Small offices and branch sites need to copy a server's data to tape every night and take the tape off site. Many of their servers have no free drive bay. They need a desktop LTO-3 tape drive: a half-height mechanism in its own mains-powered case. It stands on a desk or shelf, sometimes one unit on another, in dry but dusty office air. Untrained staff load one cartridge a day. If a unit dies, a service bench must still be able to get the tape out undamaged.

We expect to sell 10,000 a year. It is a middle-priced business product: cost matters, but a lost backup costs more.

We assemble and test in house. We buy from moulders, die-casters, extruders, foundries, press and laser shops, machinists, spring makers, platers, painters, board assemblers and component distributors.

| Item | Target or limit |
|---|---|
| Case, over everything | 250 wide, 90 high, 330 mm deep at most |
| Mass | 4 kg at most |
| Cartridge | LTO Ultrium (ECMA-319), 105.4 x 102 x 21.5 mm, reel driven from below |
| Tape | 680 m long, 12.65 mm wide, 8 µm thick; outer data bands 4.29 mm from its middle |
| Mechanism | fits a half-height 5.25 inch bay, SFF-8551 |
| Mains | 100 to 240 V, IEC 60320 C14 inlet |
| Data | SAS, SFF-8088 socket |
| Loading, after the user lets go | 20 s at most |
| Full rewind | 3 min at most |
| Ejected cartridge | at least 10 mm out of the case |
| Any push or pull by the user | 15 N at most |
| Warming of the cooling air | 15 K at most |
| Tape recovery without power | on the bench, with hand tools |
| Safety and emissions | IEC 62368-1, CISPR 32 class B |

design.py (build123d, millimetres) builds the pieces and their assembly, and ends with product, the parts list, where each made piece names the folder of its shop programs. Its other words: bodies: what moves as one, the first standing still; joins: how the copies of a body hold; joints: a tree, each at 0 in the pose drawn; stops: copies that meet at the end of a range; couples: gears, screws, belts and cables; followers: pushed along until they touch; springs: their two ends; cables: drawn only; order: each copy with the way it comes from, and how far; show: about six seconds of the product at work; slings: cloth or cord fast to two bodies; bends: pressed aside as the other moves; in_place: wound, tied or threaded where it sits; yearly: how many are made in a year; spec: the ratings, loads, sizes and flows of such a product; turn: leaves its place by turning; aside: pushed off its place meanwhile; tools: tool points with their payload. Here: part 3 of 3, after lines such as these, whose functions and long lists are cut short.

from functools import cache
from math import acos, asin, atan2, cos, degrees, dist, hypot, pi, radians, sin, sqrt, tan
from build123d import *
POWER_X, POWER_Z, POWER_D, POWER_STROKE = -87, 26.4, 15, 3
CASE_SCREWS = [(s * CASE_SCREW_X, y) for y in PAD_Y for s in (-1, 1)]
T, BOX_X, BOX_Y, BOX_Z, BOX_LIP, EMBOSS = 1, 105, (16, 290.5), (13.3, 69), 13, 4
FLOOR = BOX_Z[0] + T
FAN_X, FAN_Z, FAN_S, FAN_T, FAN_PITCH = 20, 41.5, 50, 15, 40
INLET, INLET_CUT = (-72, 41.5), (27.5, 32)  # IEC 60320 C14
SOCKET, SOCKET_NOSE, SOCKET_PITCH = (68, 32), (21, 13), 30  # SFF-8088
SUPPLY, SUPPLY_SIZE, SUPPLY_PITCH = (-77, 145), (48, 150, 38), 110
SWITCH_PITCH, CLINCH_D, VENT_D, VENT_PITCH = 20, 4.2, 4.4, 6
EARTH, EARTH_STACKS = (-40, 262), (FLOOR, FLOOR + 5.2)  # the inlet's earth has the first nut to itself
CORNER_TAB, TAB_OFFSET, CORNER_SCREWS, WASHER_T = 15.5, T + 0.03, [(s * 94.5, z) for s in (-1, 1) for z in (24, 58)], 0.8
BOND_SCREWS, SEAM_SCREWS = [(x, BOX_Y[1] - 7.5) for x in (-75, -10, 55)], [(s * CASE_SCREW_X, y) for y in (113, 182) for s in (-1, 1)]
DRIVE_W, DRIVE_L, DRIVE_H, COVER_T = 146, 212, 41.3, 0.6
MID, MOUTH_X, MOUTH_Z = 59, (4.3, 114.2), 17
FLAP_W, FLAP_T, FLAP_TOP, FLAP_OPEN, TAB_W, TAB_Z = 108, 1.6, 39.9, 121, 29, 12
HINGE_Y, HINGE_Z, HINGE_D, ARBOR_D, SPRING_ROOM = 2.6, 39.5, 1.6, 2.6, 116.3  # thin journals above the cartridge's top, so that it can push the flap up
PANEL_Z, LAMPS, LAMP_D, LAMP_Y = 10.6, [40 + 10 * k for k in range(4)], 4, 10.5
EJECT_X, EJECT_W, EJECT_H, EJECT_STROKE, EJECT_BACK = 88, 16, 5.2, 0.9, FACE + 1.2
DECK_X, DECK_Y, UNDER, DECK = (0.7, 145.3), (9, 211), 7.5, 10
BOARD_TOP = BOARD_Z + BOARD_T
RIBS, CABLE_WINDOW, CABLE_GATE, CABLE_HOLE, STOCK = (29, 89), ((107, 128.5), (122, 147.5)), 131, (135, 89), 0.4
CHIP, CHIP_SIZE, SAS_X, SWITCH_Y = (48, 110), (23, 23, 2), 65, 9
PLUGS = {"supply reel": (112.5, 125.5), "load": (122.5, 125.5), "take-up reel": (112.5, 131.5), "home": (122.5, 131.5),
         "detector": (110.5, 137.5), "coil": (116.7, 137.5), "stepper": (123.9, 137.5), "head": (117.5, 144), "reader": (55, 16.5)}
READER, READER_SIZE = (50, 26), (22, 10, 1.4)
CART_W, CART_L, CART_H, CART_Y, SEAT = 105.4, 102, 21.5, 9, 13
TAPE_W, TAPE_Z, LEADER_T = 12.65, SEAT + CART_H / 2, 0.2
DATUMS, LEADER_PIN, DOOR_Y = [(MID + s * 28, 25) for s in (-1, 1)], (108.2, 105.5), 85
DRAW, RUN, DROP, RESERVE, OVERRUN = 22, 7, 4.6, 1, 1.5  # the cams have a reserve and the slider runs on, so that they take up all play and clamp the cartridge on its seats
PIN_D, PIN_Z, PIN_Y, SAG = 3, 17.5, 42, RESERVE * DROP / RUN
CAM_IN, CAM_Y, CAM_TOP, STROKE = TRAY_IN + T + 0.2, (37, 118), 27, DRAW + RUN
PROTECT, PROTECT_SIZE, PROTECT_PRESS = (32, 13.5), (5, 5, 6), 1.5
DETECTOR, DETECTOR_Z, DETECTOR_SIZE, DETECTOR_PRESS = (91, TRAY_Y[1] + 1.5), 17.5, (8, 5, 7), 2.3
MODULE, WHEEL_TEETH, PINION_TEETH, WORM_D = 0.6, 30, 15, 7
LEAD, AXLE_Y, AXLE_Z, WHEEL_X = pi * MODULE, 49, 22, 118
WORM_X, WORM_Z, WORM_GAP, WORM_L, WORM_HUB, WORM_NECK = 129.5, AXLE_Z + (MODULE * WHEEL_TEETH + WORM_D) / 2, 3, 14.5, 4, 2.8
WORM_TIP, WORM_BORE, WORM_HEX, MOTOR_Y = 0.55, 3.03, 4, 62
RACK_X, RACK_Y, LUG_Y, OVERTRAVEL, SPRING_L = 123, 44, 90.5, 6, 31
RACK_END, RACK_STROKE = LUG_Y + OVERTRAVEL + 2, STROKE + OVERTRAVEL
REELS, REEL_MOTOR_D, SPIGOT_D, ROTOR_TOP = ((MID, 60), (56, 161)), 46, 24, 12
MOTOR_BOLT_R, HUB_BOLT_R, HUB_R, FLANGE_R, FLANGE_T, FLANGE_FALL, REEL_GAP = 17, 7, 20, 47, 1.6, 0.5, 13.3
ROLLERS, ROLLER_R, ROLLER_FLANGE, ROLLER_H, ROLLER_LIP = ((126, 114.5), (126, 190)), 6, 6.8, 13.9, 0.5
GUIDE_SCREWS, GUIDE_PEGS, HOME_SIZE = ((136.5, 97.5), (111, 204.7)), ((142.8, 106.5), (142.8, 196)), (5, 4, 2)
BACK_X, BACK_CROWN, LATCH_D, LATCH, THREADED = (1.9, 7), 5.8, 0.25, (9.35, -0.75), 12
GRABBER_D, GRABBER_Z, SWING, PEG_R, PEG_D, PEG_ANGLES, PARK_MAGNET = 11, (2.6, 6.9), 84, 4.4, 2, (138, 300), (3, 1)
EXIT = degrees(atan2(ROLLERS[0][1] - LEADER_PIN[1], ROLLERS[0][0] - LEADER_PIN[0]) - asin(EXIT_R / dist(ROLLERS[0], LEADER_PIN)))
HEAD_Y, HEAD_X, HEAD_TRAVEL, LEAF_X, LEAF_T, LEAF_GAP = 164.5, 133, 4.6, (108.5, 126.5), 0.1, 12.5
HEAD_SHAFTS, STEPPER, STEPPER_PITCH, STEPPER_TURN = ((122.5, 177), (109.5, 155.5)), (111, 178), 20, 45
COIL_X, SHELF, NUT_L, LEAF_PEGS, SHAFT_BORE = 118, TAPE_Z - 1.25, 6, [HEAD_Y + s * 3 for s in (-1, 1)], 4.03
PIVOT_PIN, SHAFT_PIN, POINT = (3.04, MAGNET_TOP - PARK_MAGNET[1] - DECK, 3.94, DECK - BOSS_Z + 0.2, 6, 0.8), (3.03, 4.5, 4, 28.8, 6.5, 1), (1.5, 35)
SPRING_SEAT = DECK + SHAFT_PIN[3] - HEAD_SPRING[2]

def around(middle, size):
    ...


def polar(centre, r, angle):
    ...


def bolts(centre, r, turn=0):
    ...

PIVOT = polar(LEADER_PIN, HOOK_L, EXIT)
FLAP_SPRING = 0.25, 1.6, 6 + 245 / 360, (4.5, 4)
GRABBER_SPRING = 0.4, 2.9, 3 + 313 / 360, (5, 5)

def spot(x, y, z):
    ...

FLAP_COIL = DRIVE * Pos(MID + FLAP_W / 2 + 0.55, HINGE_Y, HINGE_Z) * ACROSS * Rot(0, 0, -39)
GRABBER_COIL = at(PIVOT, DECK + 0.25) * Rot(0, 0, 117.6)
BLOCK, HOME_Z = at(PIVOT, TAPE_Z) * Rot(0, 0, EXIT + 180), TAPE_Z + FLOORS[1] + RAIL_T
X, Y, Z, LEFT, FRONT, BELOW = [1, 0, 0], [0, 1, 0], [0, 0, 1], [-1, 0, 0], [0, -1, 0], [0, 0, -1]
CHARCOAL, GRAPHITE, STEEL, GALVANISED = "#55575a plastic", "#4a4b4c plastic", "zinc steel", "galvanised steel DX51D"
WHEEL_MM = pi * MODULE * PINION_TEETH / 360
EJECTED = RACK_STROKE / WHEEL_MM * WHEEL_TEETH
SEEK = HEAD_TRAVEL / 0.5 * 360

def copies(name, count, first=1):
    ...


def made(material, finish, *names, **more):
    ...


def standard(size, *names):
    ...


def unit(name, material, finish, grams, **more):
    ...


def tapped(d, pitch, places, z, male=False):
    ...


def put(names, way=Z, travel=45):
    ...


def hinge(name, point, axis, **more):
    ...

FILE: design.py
def slide(name, point, axis, span, on="frame", **more):
    return {"name": name, "type": "slide", "on": on, "moves": name, "at": point, "axis": axis, "range": span, **more}


def wire(colour, *points, d=2, start="frame"):
    ways = [Vector(b) - Vector(a) for a, b in zip([points[0], *points], [*points[1:], points[-1]])]
    bodies = [start] + ["frame"] * len(points)
    return {"d": d, "finish": f"{colour} plastic", "through": [[body, list(p), list(w.normalized())] for body, p, w in zip(bodies, points, ways)]}

def leads(*points, count=2, start="frame"):
    """Thin wires side by side, in the drive's frame."""
    shifts = [k - (count - 1) / 2 for k in range(count)]
    return [wire(colour, *[spot(x + s, y, z) for x, y, z in points], d=0.8, start=start) for s, colour in zip(shifts, ("red", "black", "yellow", "blue", "white"))]


def plugged(name):
    return (*PLUGS[name], BOARD_TOP + 2)


def spring_tips(place, wire, r, turns, legs):
    end = 360 * turns
    tips = (r, -legs[0], 0), (*polar(polar((0, 0), r, end), legs[1], end + 90), (wire + 0.05) * turns)
    return [list((place * Pos(p)).position) for p in tips]


FAN_UNIT, MAINS_SWITCH = "axial fan 50 x 50 x 15, 12 V 1.4 W, 12 CFM 45 Pa", "latching push switch, 250 V 4 A"
REEL_MOTOR, GEAR_MOTOR = "flat brushless reel motor 46 x 7 with driver and tacho, 12 V 10 W, 60 mNm", "gear motor N20 12 x 10 x 24, 12 V 0.6 W, 200 rpm, 15 mNm"
HEAD_STEPPER, TACT = "stepper motor 15 mm with M3 lead screw, 12 V 1.2 W", "long-travel tactile switch 7 x 8, right angle, through-hole frame, 1.5 travel, closes at 1, 3.5 N"
DETECTOR_UNIT, PROTECT_UNIT = "snap-in detector switch 8 x 5 x 7, 3 travel, 0.4 N", "board detector switch 5 x 5 x 6, 2 travel, 0.3 N"
CARTRIDGE = "LTO Ultrium 3 cartridge"
FLAP_TIPS, GRABBER_TIPS = spring_tips(FLAP_COIL, *FLAP_SPRING), spring_tips(GRABBER_COIL, *GRABBER_SPRING)
SUPPLY_REEL = ["Reel rotor-1", "Coupling-1", "Clutch magnet-1", *copies("Hub screw", 3)]
GRABBER, LEADER_BLOCK, OUTWARD = ["Grabber-1", "Park magnet-1"], ["Leader block-1", "Latch-1", "Block post-1"], [*polar((0, 0), 1, EXIT), 0]
BED = ["Deck-1", "Memory reader-1", "Reel motor-1", *SUPPLY_REEL, *copies("Locating pin", 2), *copies("Motor screw", 3), *copies("Guide pin", 4)]
LIVE, NEUTRAL, GROUND = [(INLET[0] + x, BOX_Y[1] - 32, INLET[1] + z) for x, z in ((7, 3), (-7, 3), (0, 7))]
TERMINAL = {name: (SUPPLY[0] + 9 * k, SUPPLY[1] + SUPPLY_SIZE[1] / 2 + 8, FLOOR + 12) for k, name in enumerate(("L", "N", "earth", "0 V", "12 V"), -2)}
TAGS = [(*polar(EARTH, 12, -135), z + 2.8) for z in EARTH_STACKS]
POLES = [(POWER_X + x, BOX_Y[0] + T + 29, POWER_Z) for x in (4, -4)]
LOAD_LEAD = (133, 91, 28), (*CABLE_HOLE, DECK + 2), (*CABLE_HOLE, 6.2), (130, 98, 6.2), (133, 113, 6.6), (130, 122, 6.6), plugged("load")
PLUG_END = [spot(SAS_X + x, DRIVE_L + 14, BOARD_TOP + 3) for x in (-11, -15, 13)]

product = {
    "name": "External half-height LTO-3 tape drive",
    "yearly": 10000,
    "pieces": {
        **made("PC-ABS V0", CHARCOAL, "Upper shell", "Lower shell", "Power button"),
        **made("PC-ABS V0", GRAPHITE, "Bezel", "Flap"),
        **made("PC-ABS V0", "#cfcfcf plastic", "Eject button"),
        **made("TPE", "#484848 rubber", "Corner pad", "Foot"),
        **made("PC", "smoked clear", "Lens"),
        **made("PC", "#b9c0b0 plastic", "Take-up hub", "Take-up flange"),
        **made("acetal (POM)", "#e8e4d8 plastic", "Grabber"),
        **made("PBT-GF30", "#e8e4d8 plastic", "Rack"),
        **made("PBT-GF30", "black plastic", "Upper guide", "Lower guide"),
        **made("PA6-GF30", "#a89a5a plastic", "Worm wheel", "Coupling", "Leader block"),
        **made("PPS-GF40", "black plastic", "Head holder"),
        **made("PPS-GF40", "black plastic", "Carriage", threads=tapped(3, 0.5, [STEPPER], (SHELF, SHELF + NUT_L))),
        **made("steel DC01", "blackened steel", "Chassis"),
        **made(GALVANISED, STEEL, "Lid", "Top cover", "Bottom cover", "Tray", "Motor bracket", "Hub clamp"),
        **made("structural steel S355", STEEL, "Cam slider"),
        **made("spring steel", "steel", "Rack spring", "Roller spring", "Head spring"),
        **made("stainless spring steel 301", "stainless steel", "Contact strip", "Catch", "Leaf spring", "Flap spring", "Grabber spring", "Latch", flexible=True),
        **made("stainless steel 304", "stainless steel", "Guide pin", "Locating pin", "Pivot pin", "Head shaft"),
        **made("stainless steel 303", "stainless steel", "Roller shaft", "Worm"),
        **made("aluminium A380", "aluminium", "Deck"),
        **made("aluminium 6061-T6", "aluminium", "Roller"),
        **made("PET", "#40301c plastic", "Leader", flexible=True),
        **made("FR4", "green", "Main board"),
        **standard("ISO7045 M3x6", "Upper screw", "Lower screw", "Supply screw", "Socket screw", "Drive screw"),
        **standard("ISO7045 M3x5", "Lid screw", "Corner screw"),
        **standard("ISO7045 M3x4", "Switch screw"),
        **standard("ISO7045 M3x30", "Guide screw"),
        **standard("ISO7045 M2.5x4", "Roller screw"),
        **standard("ISO7089 M2.5", "Roller washer"),
        **standard("ISO7045 M2x2", "Catch screw"),
        **standard("ISO7045 M2x4", "Cover screw", "Stepper screw"),
        **standard("ISO7045 M2x5", "Bracket screw", "Hub screw"),
        **standard("ISO7045 M2x6", "Board screw", "Motor screw"),
        **standard("ISO7045 M1.6x3", "Load screw"),
        **standard("ISO4026 M2x3", "Set screw"),
        **standard("CLINCH M3", "Clinch nut"),
        **standard("STUD M4x12", "Earth stud"),
        **standard("ISO4032 M4", "Earth nut"),
        **standard("ISO2338 2x22", "Block post"),
        **standard("ISO2338 3x24", "Wheel axle"),
        **standard("BEARING 684", "Inner ring", "Outer ring"),
        **standard("MAGNET 6x3", "Coil magnet"),
        **standard("MAGNET 3x1", "Park magnet"),
        "Tray pin": unit("self-clinching flush pin 3 x 4.6", "stainless steel", "stainless steel", 0.3),
        "Toothed washer": unit("toothed lock washer M4, DIN 6798", "steel", STEEL, 0.3),
        "Bond washer": unit("toothed lock washer M3, DIN 6798", "steel", STEEL, 0.1),
        "Catch washer": unit("spring lock washer M2, DIN 127", "stainless steel", "stainless steel", 0.04),
        "Earth tag": unit("crimp ring terminal M4, 1.5 mm2", "copper, tinned", "tin", 0.6),
        "Grommet": unit("cable grommet for a 6 mm hole in 2.5 mm, bore 3", "rubber", "black rubber", 0.2),
        "Fan screw": unit("fan screw 5 x 10", "steel", STEEL, 1.5, threads=tapped(5, -1.6, [(0, 0)], (0, -10), True)),
        "Fan frame": unit(FAN_UNIT, "pbt", "black plastic", 19),
        "Fan rotor": unit(FAN_UNIT, "pbt", "black plastic", 13),
        "Case filter": unit("filter foam 45 x 50.4 x 3 with one corner cut out, 30 ppi, UL 94 HF-1, self-adhesive", "polyurethane foam", "black rubber", 0.2),
        "Drive filter": unit("filter foam 25 x 27.4 x 3, 30 ppi, UL 94 HF-1, self-adhesive", "polyurethane foam", "black rubber", 0.1),
        "Mains inlet": unit("IEC appliance inlet C14, 10 A, with fuse T2A, snap-in, 1 mm panel", "pa6", "black plastic", 17),
        "Mains switch": unit(MAINS_SWITCH, "pbt", "black plastic", 9, threads=tapped(3, 0.5, [(x, 0) for x in around(0, SWITCH_PITCH)], (0, 3))),
        "Switch plunger": unit(MAINS_SWITCH, "pom", "white plastic", 0.5),
        "Power supply": unit("enclosed power supply 100-240 V to 12 V 3.7 A, 44 W", "steel", STEEL, 380, threads=tapped(3, 0.5, [(0, y) for y in around(0, SUPPLY_PITCH)], (0, 6.5))),
        "SAS socket": unit("mini-SAS panel socket SFF-8088", "zinc", "nickel", 25, threads=tapped(3, 0.5, [(x, 0) for x in around(0, SOCKET_PITCH)], (-T, -T - 5))),
        "Drive plug": unit("SAS cable plug SFF-8482", "pbt", "black plastic", 8),
        "SAS connector": unit("SAS drive connector SFF-8482, 29 contacts", "lcp", "black plastic", 3),
        "Controller chip": unit("tape controller chip BGA 23 x 23, 4 W", "epoxy", "black plastic", 2.5),
        "Thermal pad": unit("thermal pad 20 x 20 x 2, 3 W/mK", "silicone", "#8fb0d0 rubber", 2),
        "Memory reader": unit("cartridge memory reader 13.56 MHz, self-adhesive, 3.3 V 0.1 W", "FR4", "green", 1),
        "Eject switch": unit(TACT, "pa6", "black plastic", 0.4),
        "Eject plunger": unit(TACT, "pom", "black plastic", 0.05),
        "Detector": unit(DETECTOR_UNIT, "pa6", "black plastic", 0.4),
        "Detector plunger": unit(DETECTOR_UNIT, "pom", "white plastic", 0.05),
        "Protect switch": unit(PROTECT_UNIT, "pa6", "black plastic", 0.2),
        "Protect plunger": unit(PROTECT_UNIT, "pom", "white plastic", 0.03),
        "Home sensor": unit("reflective opto sensor 5 x 4 x 2 with leads, 3.3 V", "epoxy", "black plastic", 0.2),
        "Reel motor": unit(REEL_MOTOR, "steel", STEEL, 65, threads=tapped(2, 0.4, bolts((0, 0), MOTOR_BOLT_R), (UNDER, 2.5))),
        "Reel rotor": unit(REEL_MOTOR, "steel", "steel", 20, threads=tapped(2, 0.4, bolts((0, 0), HUB_BOLT_R), (ROTOR_TOP, ROTOR_TOP - 5))),
        "Load motor": unit(GEAR_MOTOR, "steel", STEEL, 8.5, threads=tapped(1.6, 0.35, [(x, 0) for x in around(0, 9)], (0, -1.5))),
        "Load shaft": unit(GEAR_MOTOR, "steel", "steel", 0.7),
        "Stepper": unit(HEAD_STEPPER, "steel", STEEL, 7),
        "Lead screw": unit(HEAD_STEPPER, "stainless steel", "stainless steel", 1.2, threads=tapped(3, 0.5, [(0, 0)], (5.5, 22), True)),
        "Clutch magnet": unit("plastic-bonded ring magnet 34 x 22 x 1.5, Br 0.55 T", "bonded neodymium", "black plastic", 4.4),
        "Voice coil": unit("voice coil 8.8 x 3.5, 32 ohm", "copper", "copper", 0.5),
        "Head": unit("thin-film tape head, 16 channels, with flex lead", "ceramic", "#2a2a30 plastic", 2),
        "Cartridge": unit(CARTRIDGE, "PC", "#23272e plastic", 200, prop=True),
        "Leader pin": unit(CARTRIDGE, "stainless steel", "stainless steel", 0.7),
    },
    "bodies": {
        "frame": ["Deck-1"],
        "power": ["Power button-1", "Switch plunger-1"],
        "fan": ["Fan rotor-1"],
        "flap": ["Flap-1"],
        "eject": ["Eject button-1"],
        "click": ["Eject plunger-1"],
        "load": ["Worm-1", "Load shaft-1", "Set screw-1"],
        "wheel": ["Worm wheel-1"],
        "rack": ["Rack-1"],
        "cam": ["Cam slider-1"],
        "tray": ["Tray-1", "Catch-1", "Detector-1", *copies("Tray pin", 4), *copies("Catch screw", 2), *copies("Catch washer", 2)],
        "detector": ["Detector plunger-1"],
        "protect": ["Protect plunger-1"],
        "cartridge": ["Cartridge-1"],
        "pin": ["Leader pin-1"],
        "grabber": ["Pivot pin-1", *GRABBER],
        "block": LEADER_BLOCK,
        "supply reel": SUPPLY_REEL,
        "take-up reel": ["Reel rotor-2", "Take-up hub-1", "Take-up flange-1", "Hub clamp-1", *copies("Hub screw", 3, 4)],
        **{f"roller {k}": [f"Roller-{k}", *copies("Outer ring", 2, 2 * k - 1)] for k in (1, 2)},
        "seek": ["Lead screw-1"],
        "head": ["Carriage-1", *copies("Leaf spring", 2), "Head holder-1", "Head-1", "Voice coil-1", "Coil magnet-1"],
    },
    "joins": [
        *[[c, "Upper shell-1", "snap"] for c in copies("Corner pad", 4)],
        *[[c, "Lower shell-1", "snap"] for c in copies("Foot", 4)],
        *[[c, "Bezel-1", "weld"] for c in copies("Lens", 4)],  # ultrasonic
        *[[c, "Chassis-1", "press"] for c in copies("Clinch nut", 19) + ["Earth stud-1"]],
        *[[c, "Tray-1", "press"] for c in copies("Tray pin", 4)],
        *[[c, "Deck-1", "press"] for c in copies("Guide pin", 4) + copies("Locating pin", 2) + copies("Roller shaft", 2) + copies("Head shaft", 2) + ["Wheel axle-1"]],
        *[[f"Outer ring-{k + 1}", f"Roller-{k // 2 + 1}", "press"] for k in range(4)],
        *[[c, "Main board-1", "solder"] for c in ("Controller chip-1", "SAS connector-1", "Eject switch-1", "Protect switch-1")],
        *[[c, other, "glue"] for c in copies("Leaf spring", 2) for other in ("Carriage-1", "Head holder-1")],
        ["Head-1", "Head holder-1", "glue"], ["Voice coil-1", "Head holder-1", "glue"], ["Coil magnet-1", "Carriage-1", "glue"],
        ["Clutch magnet-1", "Coupling-1", "glue"], ["Thermal pad-1", "Controller chip-1", "glue"], ["Take-up flange-1", "Take-up hub-1", "weld"],  # ultrasonic
        ["Case filter-1", "Chassis-1", "glue"], ["Drive filter-1", "Bezel-1", "glue"],
        ["Memory reader-1", "Deck-1", "glue"], ["Home sensor-1", "Upper guide-1", "glue"], ["Contact strip-1", "Lid-1", "weld"],  # laser spot welds
        ["Power button-1", "Switch plunger-1", "snap"],
        ["Drive plug-1", "SAS connector-1", "press"],  # plugged, and held by its contacts' springs
        ["Mains inlet-1", "Chassis-1", "snap"], ["Detector-1", "Tray-1", "snap"], ["Grommet-1", "Deck-1", "snap"],
        ["Pivot pin-1", "Grabber-1", "press"], ["Park magnet-1", "Grabber-1", "press"],
        ["Leader block-1", "Block post-1", "overmould"], ["Leader block-1", "Latch-1", "overmould"],
        ["Bezel-1", "Top cover-1", "snap"], ["Bezel-1", "Bottom cover-1", "snap"],
    ],

    "joints": [
        slide("power", [POWER_X, 0, POWER_Z], Y, [0, POWER_STROKE]),  # the switch latches half way in
        hinge("fan", [FAN_X, BOX_Y[1], FAN_Z], Y),
        hinge("flap", spot(MID, HINGE_Y, HINGE_Z), LEFT, range=[0, FLAP_OPEN]),
        slide("eject", spot(EJECT_X, 0, PANEL_Z), Y, [0, EJECT_STROKE]),
        slide("click", spot(EJECT_X, SWITCH_Y, PANEL_Z), Y, [0, EJECT_STROKE]),
        hinge("load", spot(WORM_X, MOTOR_Y, WORM_Z), FRONT, range=[0, EJECTED], after={"flap": 95}),
        hinge("wheel", spot(WORM_X, AXLE_Y, AXLE_Z), LEFT),
        slide("rack", spot(RACK_X, AXLE_Y, DECK), FRONT, [0, RACK_STROKE]),
        slide("cam", spot(MID, 60, DECK), FRONT, [0, STROKE]),
        slide("tray", spot(MID, PIN_Y, PIN_Z), [0, RUN, DROP], [0, hypot(RUN, DROP)], on="cam"),
        slide("detector", spot(*DETECTOR, DETECTOR_Z), FRONT, [0, DETECTOR_PRESS], on="tray", after={"flap": 95, "load": EJECTED, "cartridge": 5}),
        slide("cartridge", spot(MID, CART_Y, TAPE_Z), FRONT, [0, 95], on="tray", comes_out=True, after={"flap": 95, "load": EJECTED}),
        slide("protect", spot(*PROTECT, SEAT), Z, [0, PROTECT_PRESS], after={"flap": 95, "load": EJECTED}),
        hinge("grabber", spot(*PIVOT, DECK), Z, range=[0, SWING]),
        slide("block", spot(*PIVOT, TAPE_Z), OUTWARD, [0, THREADED], on="grabber", comes_out=True),
        slide("pin", spot(*LEADER_PIN, TAPE_Z), OUTWARD, [0, THREADED], on="cartridge", comes_out=True),
        hinge("supply reel", spot(*REELS[0], DECK), Z),
        hinge("take-up reel", spot(*REELS[1], DECK), Z),
        *[hinge(f"roller {k + 1}", spot(*p, DECK), Z) for k, p in enumerate(ROLLERS)],
        hinge("seek", spot(*STEPPER, DECK), BELOW, range=[-SEEK, SEEK]),
        slide("head", spot(*HEAD_SHAFTS[0], TAPE_Z), Z, [-HEAD_TRAVEL, HEAD_TRAVEL]),
    ],

    "stops": [
        {"joint": "flap", "at": 0, "between": ["Flap-1", "Bezel-1"]},
        {"joint": "flap", "at": FLAP_OPEN, "between": ["Flap-1", "Upper shell-1"]},
        {"joint": "eject", "at": EJECT_STROKE, "between": ["Eject button-1", "Deck-1"]},
        {"joint": "rack", "at": 0, "between": ["Rack-1", "Grabber-1"]},
        {"joint": "rack", "at": RACK_STROKE, "between": ["Rack-1", "Deck-1"]},
        *[{"joint": "grabber", "at": angle, "between": ["Grabber-1", "Deck-1"]} for angle in (0, SWING)],
        {"joint": "block", "at": 0, "between": ["Leader block-1", "Grabber-1"]},
        {"joint": "head", "at": -HEAD_TRAVEL, "between": ["Carriage-1", "Stepper-1"]},
        {"joint": "head", "at": HEAD_TRAVEL, "between": ["Carriage-1", "Head shaft-1"]},
    ],
    "couples": [
        {"follows": "wheel", "drive": "load", "ratio": 1 / WHEEL_TEETH, "between": ["Worm wheel-1", "Worm-1"]},
        {"follows": "rack", "drive": "wheel", "ratio": WHEEL_MM, "between": ["Rack-1", "Worm wheel-1"]},
        {"follows": "head", "drive": "seek", "ratio": 0.5 / 360, "between": ["Carriage-1", "Lead screw-1"]},
    ],
    "followers": [
        {"joint": "cam", "between": ["Cam slider-1", "Rack-1"], "toward": -1},
        {"joint": "tray", "between": ["Tray pin-1", "Deck-1"], "toward": -1},
        {"joint": "grabber", "between": ["Grabber-1", "Rack-1"], "toward": 1},
        {"joint": "pin", "between": ["Leader pin-1", "Leader block-1"], "toward": -1},
        {"joint": "click", "between": ["Eject plunger-1", "Eject button-1"], "toward": -1},
    ],
    "springs": [
        {"copy": "Rack spring-1", "from": ["cam", spot(RACK_X, LUG_Y - T, DECK + 2.6)], "to": ["rack", spot(RACK_X, LUG_Y - T - SPRING_L, DECK + 2.6)]},
        {"copy": "Head spring-1", "from": ["head", spot(*HEAD_SHAFTS[1], SPRING_SEAT)], "to": ["frame", spot(*HEAD_SHAFTS[1], DECK + SHAFT_PIN[3])]},
        {"copy": "Flap spring-1", "from": ["flap", FLAP_TIPS[0]], "to": ["frame", FLAP_TIPS[1]]},
        {"copy": "Grabber spring-1", "from": ["frame", GRABBER_TIPS[0]], "to": ["grabber", GRABBER_TIPS[1]]},
    ],
    "bends": [["Catch-1", "Cartridge-1"], ["Latch-1", "Leader pin-1"]],
    "slings": [["Leader-1", "block", "take-up reel"]],
    "cables": [
        wire("brown", LIVE, (-67, 245, 52), (-83, 215, 58), (-83, 70, 58), (-83, 58, 32), POLES[0]),
        wire("brown", POLES[1], (-91, 58, 32), (-91, 70, 58), (-95, 220, 58), (-95, 238, 36), TERMINAL["L"]),
        wire("blue", NEUTRAL, (-82, 245, 38), TERMINAL["N"]),
        wire("#7fae2a", GROUND, (-72, 250, 48), (-58, 250, 21), TAGS[0]),
        wire("#7fae2a", TERMINAL["earth"], (-73, 240, 25), (-58, 244, 24), TAGS[1]),
        *[wire(colour, TERMINAL[name], (TERMINAL[name][0] + 8, y, 30), (end[0] - 8, y, 27), end)
          for colour, name, y, end in zip(("black", "yellow"), ("0 V", "12 V"), (240, 236), PLUG_END)],
        *[wire(colour, TERMINAL[name], (TERMINAL[name][0] + 10, 244, z + 10), (-18, 270, z), (FAN_X - FAN_S / 2, BOX_Y[1] - 4, z), d=1.2)
          for colour, name, z in (("black", "0 V", 28), ("red", "12 V", 26))],
        wire("#2a4fa0", PLUG_END[2], (46, 241, 28), (62, 243, 31), (SOCKET[0], BOX_Y[1] - 36, SOCKET[1]), d=3),
        # The reel motors' and the load motor's leads run under the deck; all are plugged from above, through its window
        *leads((*polar(REELS[0], REEL_MOTOR_D / 2, 60), 6.6), (82, 98, 6.6), (84, 120, 6.6), (RIBS[1], CABLE_GATE - 3, 6.6), (103, 126, 6.6), plugged("supply reel"), count=5),
        *leads((*polar(REELS[1], REEL_MOTOR_D / 2, -60), 6.6), (RIBS[1], CABLE_GATE + 2, 6.6), (103, 132, 6.6), plugged("take-up reel"), count=5),
        *[wire(colour, spot(WORM_X + 4 * s, MOTOR_Y + 27, WORM_Z), *[spot(x + s / 2, y, z) for x, y, z in LOAD_LEAD], d=0.8) for colour, s in (("red", -1), ("black", 1))],
        *leads((DETECTOR[0], DETECTOR[1] + DETECTOR_SIZE[2], DETECTOR_Z), (96, 123, 27), (105, 122, 34), (111, 130, 26), plugged("detector"), start="tray"),
        *leads((PIVOT[0], PIVOT[1] + HOME_SIZE[1] / 2, HOME_Z + 1), (117, 120, HOME_Z), (121, 129, 25), plugged("home"), count=4),
        *leads((READER[0] + 5, READER[1] - READER_SIZE[1] / 2, DECK + 0.8), (READER[0] + 5, 18, DECK), plugged("reader"), count=4),
        *leads((STEPPER[0] + 5, STEPPER[1] - 5.5, DECK + 1), (119, 165, DECK + 0.8), (123, 149, DECK + 1), plugged("stepper"), count=4),
        *leads((COIL_X, HEAD_Y - 4.4, SHELF + 3), (118, 150, 27), (117, 140, 22), plugged("coil"), start="head"),
        *leads((LEAF_X[1] + 2, HEAD_Y, TAPE_Z + 9.5), (123, 160, 34), (121, 148, 28), plugged("head"), count=4, start="head"),  # the head's flex lead
    ],
    "spec": {
        "size": [223, 295, 77], "grams": 3600, "volts": 230, "watts": 33,
        "mates": [["Mains inlet-1", "C14"]],
        "swap": {"pull": FRONT, "grip": "Cartridge-1", "release": "eject", "tools": False},
        "work": [{"drive": "load", "by": "motor", "out": "rack", "travel": RACK_STROKE, "newtons": 22, "rated": 15}],
        "air": {"in": FRONT, "watts": 26, "rise": 15},
    },
    "order": [
        put("Chassis-1"),
        *[{"put": [f"Clinch nut-{k + 1}"], "path": [[0, 0, 3 * (-1) ** k], [-CASE_SCREWS[k // 2][0] / 5, 0, 0], [0, 0, 70]]} for k in range(8)],
        *[{"put": [c], "path": [[0, 0, -3], [-x / 5, -20, 0], [0, 0, 70]]} for c, (x, _) in zip(copies("Clinch nut", 7, 9), BOND_SCREWS + SEAM_SCREWS)],
        *[{"put": [c], "path": [[0, -20, 0], [-x / 5, 0, 0], [0, 0, 70]]} for c, (x, _) in zip(copies("Clinch nut", 4, 16), CORNER_SCREWS)],
        put(copies("Corner screw", 4), Y),
        put("Earth stud-1", BELOW), *[put(f"{name}-{k}") for k in (1, 2) for name in ("Toothed washer", "Earth tag", "Earth nut")],
        {"put": ["Mains switch-1", "Switch plunger-1"], "path": [[0, 20, 0], [15, 0, 0], [0, 0, 60]]}, put(copies("Switch screw", 2), FRONT),
        {"put": ["Power supply-1"], "path": [[0, 0, 5], [14, 0, 0], [0, 0, 60]]}, put(copies("Supply screw", 2), BELOW),
        put("Mains inlet-1", Y),
        {"put": ["SAS socket-1"], "path": [[0, -18, 0], [0, 0, 60]]}, put(copies("Socket screw", 2), Y),
        {"put": ["Fan frame-1", "Fan rotor-1"], "path": [[0, -14, 0], [0, 0, 60]]}, put(copies("Fan screw", 4), Y),
        {"group": "drive", "steps": [  # its screws have a dry nylon patch; its loader, head shafts and lead screw are greased
            put("Deck-1"), put(copies("Locating pin", 2) + ["Memory reader-1"]), put(["Reel motor-1", "Reel rotor-1"], BELOW), put(copies("Motor screw", 3)),
            {"group": "loader", "steps": [
                put("Cam slider-1"),
                {"group": "holder", "steps": [
                    put("Tray-1"), put(["Tray pin-1", "Tray pin-3"], X, 10), put(["Tray pin-2", "Tray pin-4"], LEFT, 10), put(["Detector-1", "Detector plunger-1"], FRONT, 15)]},
                {"put": ["@holder"], "path": [[0, -RESERVE, 0.1 - SAG], [0, RESERVE - RUN, 0], [0, 0, 45]]},
                put("Catch-1", LEFT), put(copies("Catch washer", 2), LEFT), put(copies("Catch screw", 2), LEFT)]},  # tightened to 0.08 Nm
            put("@loader"), put(copies("Guide pin", 4)),
            put("Coupling-1"), put("Clutch magnet-1"), put(copies("Hub screw", 3)),
            {"group": "threader", "steps": [
                put("Grabber-1"), put("Park magnet-1", BELOW), put("Grabber spring-1", BELOW),
                {"group": "block", "steps": [put(["Block post-1", "Latch-1"]), put("Leader block-1")]}, put("@block")]},
            put("Rack spring-1"), put("Rack-1"), put("@threader"),
            {**put(["Cartridge-1", "Leader pin-1"], FRONT, 130), "aside": {
                **dict.fromkeys(BED, [0, 0, -DROP]), **dict.fromkeys(["Cam slider-1", "Rack-1", "Rack spring-1"], [0, -RUN, -DROP]), **dict.fromkeys(GRABBER + LEADER_BLOCK, [9, 0, 0])}},
            put("Pivot pin-1", BELOW), put(copies("Roller shaft", 2)), put(["Reel motor-2", "Reel rotor-2"], BELOW), put(copies("Motor screw", 3, 4)),
            put("Grommet-1"), put(["Stepper-1", "Lead screw-1"]), put(copies("Stepper screw", 2)),
            {"group": "reel", "steps": [put("Take-up hub-1"), put("Take-up flange-1")]}, put("@reel"), put("Hub clamp-1"), put(copies("Hub screw", 3, 4)),
            put("Worm wheel-1"), put("Wheel axle-1", X),
            {"group": "load drive", "steps": [
                put("Motor bracket-1"), put(["Load motor-1", "Load shaft-1"], Y), put(copies("Load screw", 2), FRONT), put("Worm-1", FRONT), put("Set screw-1")]},
            put("@load drive"), put(copies("Bracket screw", 2)), put("Lower guide-1"),
            *[step for k in (1, 2) for step in (
                {"group": f"roller {k}", "steps": [
                    put(f"Roller-{k}"), put([f"Outer ring-{2 * k - 1}", f"Inner ring-{2 * k - 1}"], BELOW), put([f"Outer ring-{2 * k}", f"Inner ring-{2 * k}"])]},
                put(f"@roller {k}"), put(f"Roller spring-{k}"), put(f"Roller washer-{k}"), put(f"Roller screw-{k}"))],
            {"group": "actuator", "steps": [
                put("Carriage-1"), put("Coil magnet-1"), put("Leaf spring-1", BELOW),
                {"group": "fine stage", "steps": [put("Head holder-1"), put("Voice coil-1", BELOW), put("Head-1", X)]},
                put("@fine stage"), put("Leaf spring-2")]},
            put("@actuator"), put("Head spring-1"), put(copies("Head shaft", 2)),
            {"put": ["Leader-1"], "in_place": "threaded"},
            put("Upper guide-1"), put(copies("Guide screw", 2)), put("Home sensor-1"),
            {"group": "board", "steps": [
                put("Main board-1"), put(["Controller chip-1", "SAS connector-1", "Eject switch-1", "Eject plunger-1"]),
                put(["Protect switch-1", "Protect plunger-1"]), put("Thermal pad-1")]},
            put("@board", BELOW), put("Bottom cover-1", BELOW), put(copies("Board screw", 6), BELOW),
            put("Top cover-1"), put(copies("Cover screw", 4)),
            {"group": "front", "steps": [
                put("Bezel-1"), put(copies("Lens", 4) + ["Eject button-1"], Y), put("Drive filter-1", Y),
                {"group": "door", "steps": [put("Flap-1"), put("Flap spring-1", X)]},
                {"put": ["@door"], "turn": {"at": spot(MID, HINGE_Y, HINGE_Z), "axis": LEFT, "angle": 45}, "path": [[0, 1.4, 0], [0, 0, -3.5], [0, 45, 0]]}]},
            put("@front", FRONT)]},
        put("@drive", FRONT, 230), put(copies("Drive screw", 4), BELOW), put("Drive plug-1", Y, 10),
        {"group": "top", "steps": [put("Lid-1"), put("Contact strip-1", BELOW)]}, put("@top"),
        put(copies("Bond washer", 3)), put(copies("Lid screw", 7)),  # the toothed washers bond the lid to the earthed chassis
        put("Case filter-1", FRONT),
        put("Lower shell-1", BELOW), put(copies("Lower screw", 4), BELOW), put(copies("Foot", 4), BELOW),
        put("Upper shell-1"), put(copies("Upper screw", 4)), put(copies("Corner pad", 4)), put("Power button-1", FRONT),
    ],
    "show": [
        {"move": {"power": POWER_STROKE}, "seconds": 0.3},
        {"light": True, "move": {"power": POWER_STROKE / 2}, "seconds": 0.3},
        {"move": {"flap": 95, "eject": EJECT_STROKE}, "seconds": 0.6},
        {"move": {"load": EJECTED, "eject": 0}, "seconds": 1},
        {"move": {"cartridge": 70, "detector": DETECTOR_PRESS, "protect": PROTECT_PRESS}, "seconds": 0.7},
        {"move": {"cartridge": 0, "detector": 0, "protect": 0}, "seconds": 0.7},
        {"move": {"load": 0}, "seconds": 1},
        {"move": {"flap": 0}, "seconds": 0.4},
        {"move": {"block": THREADED}, "seconds": 0.5},
        {"move": {"supply reel": -720, "take-up reel": 1440, "roller 1": 2880, "roller 2": 2880, "fan": 2880, "seek": SEEK / 2}, "seconds": 1.5, "steady": True},
    ],
}
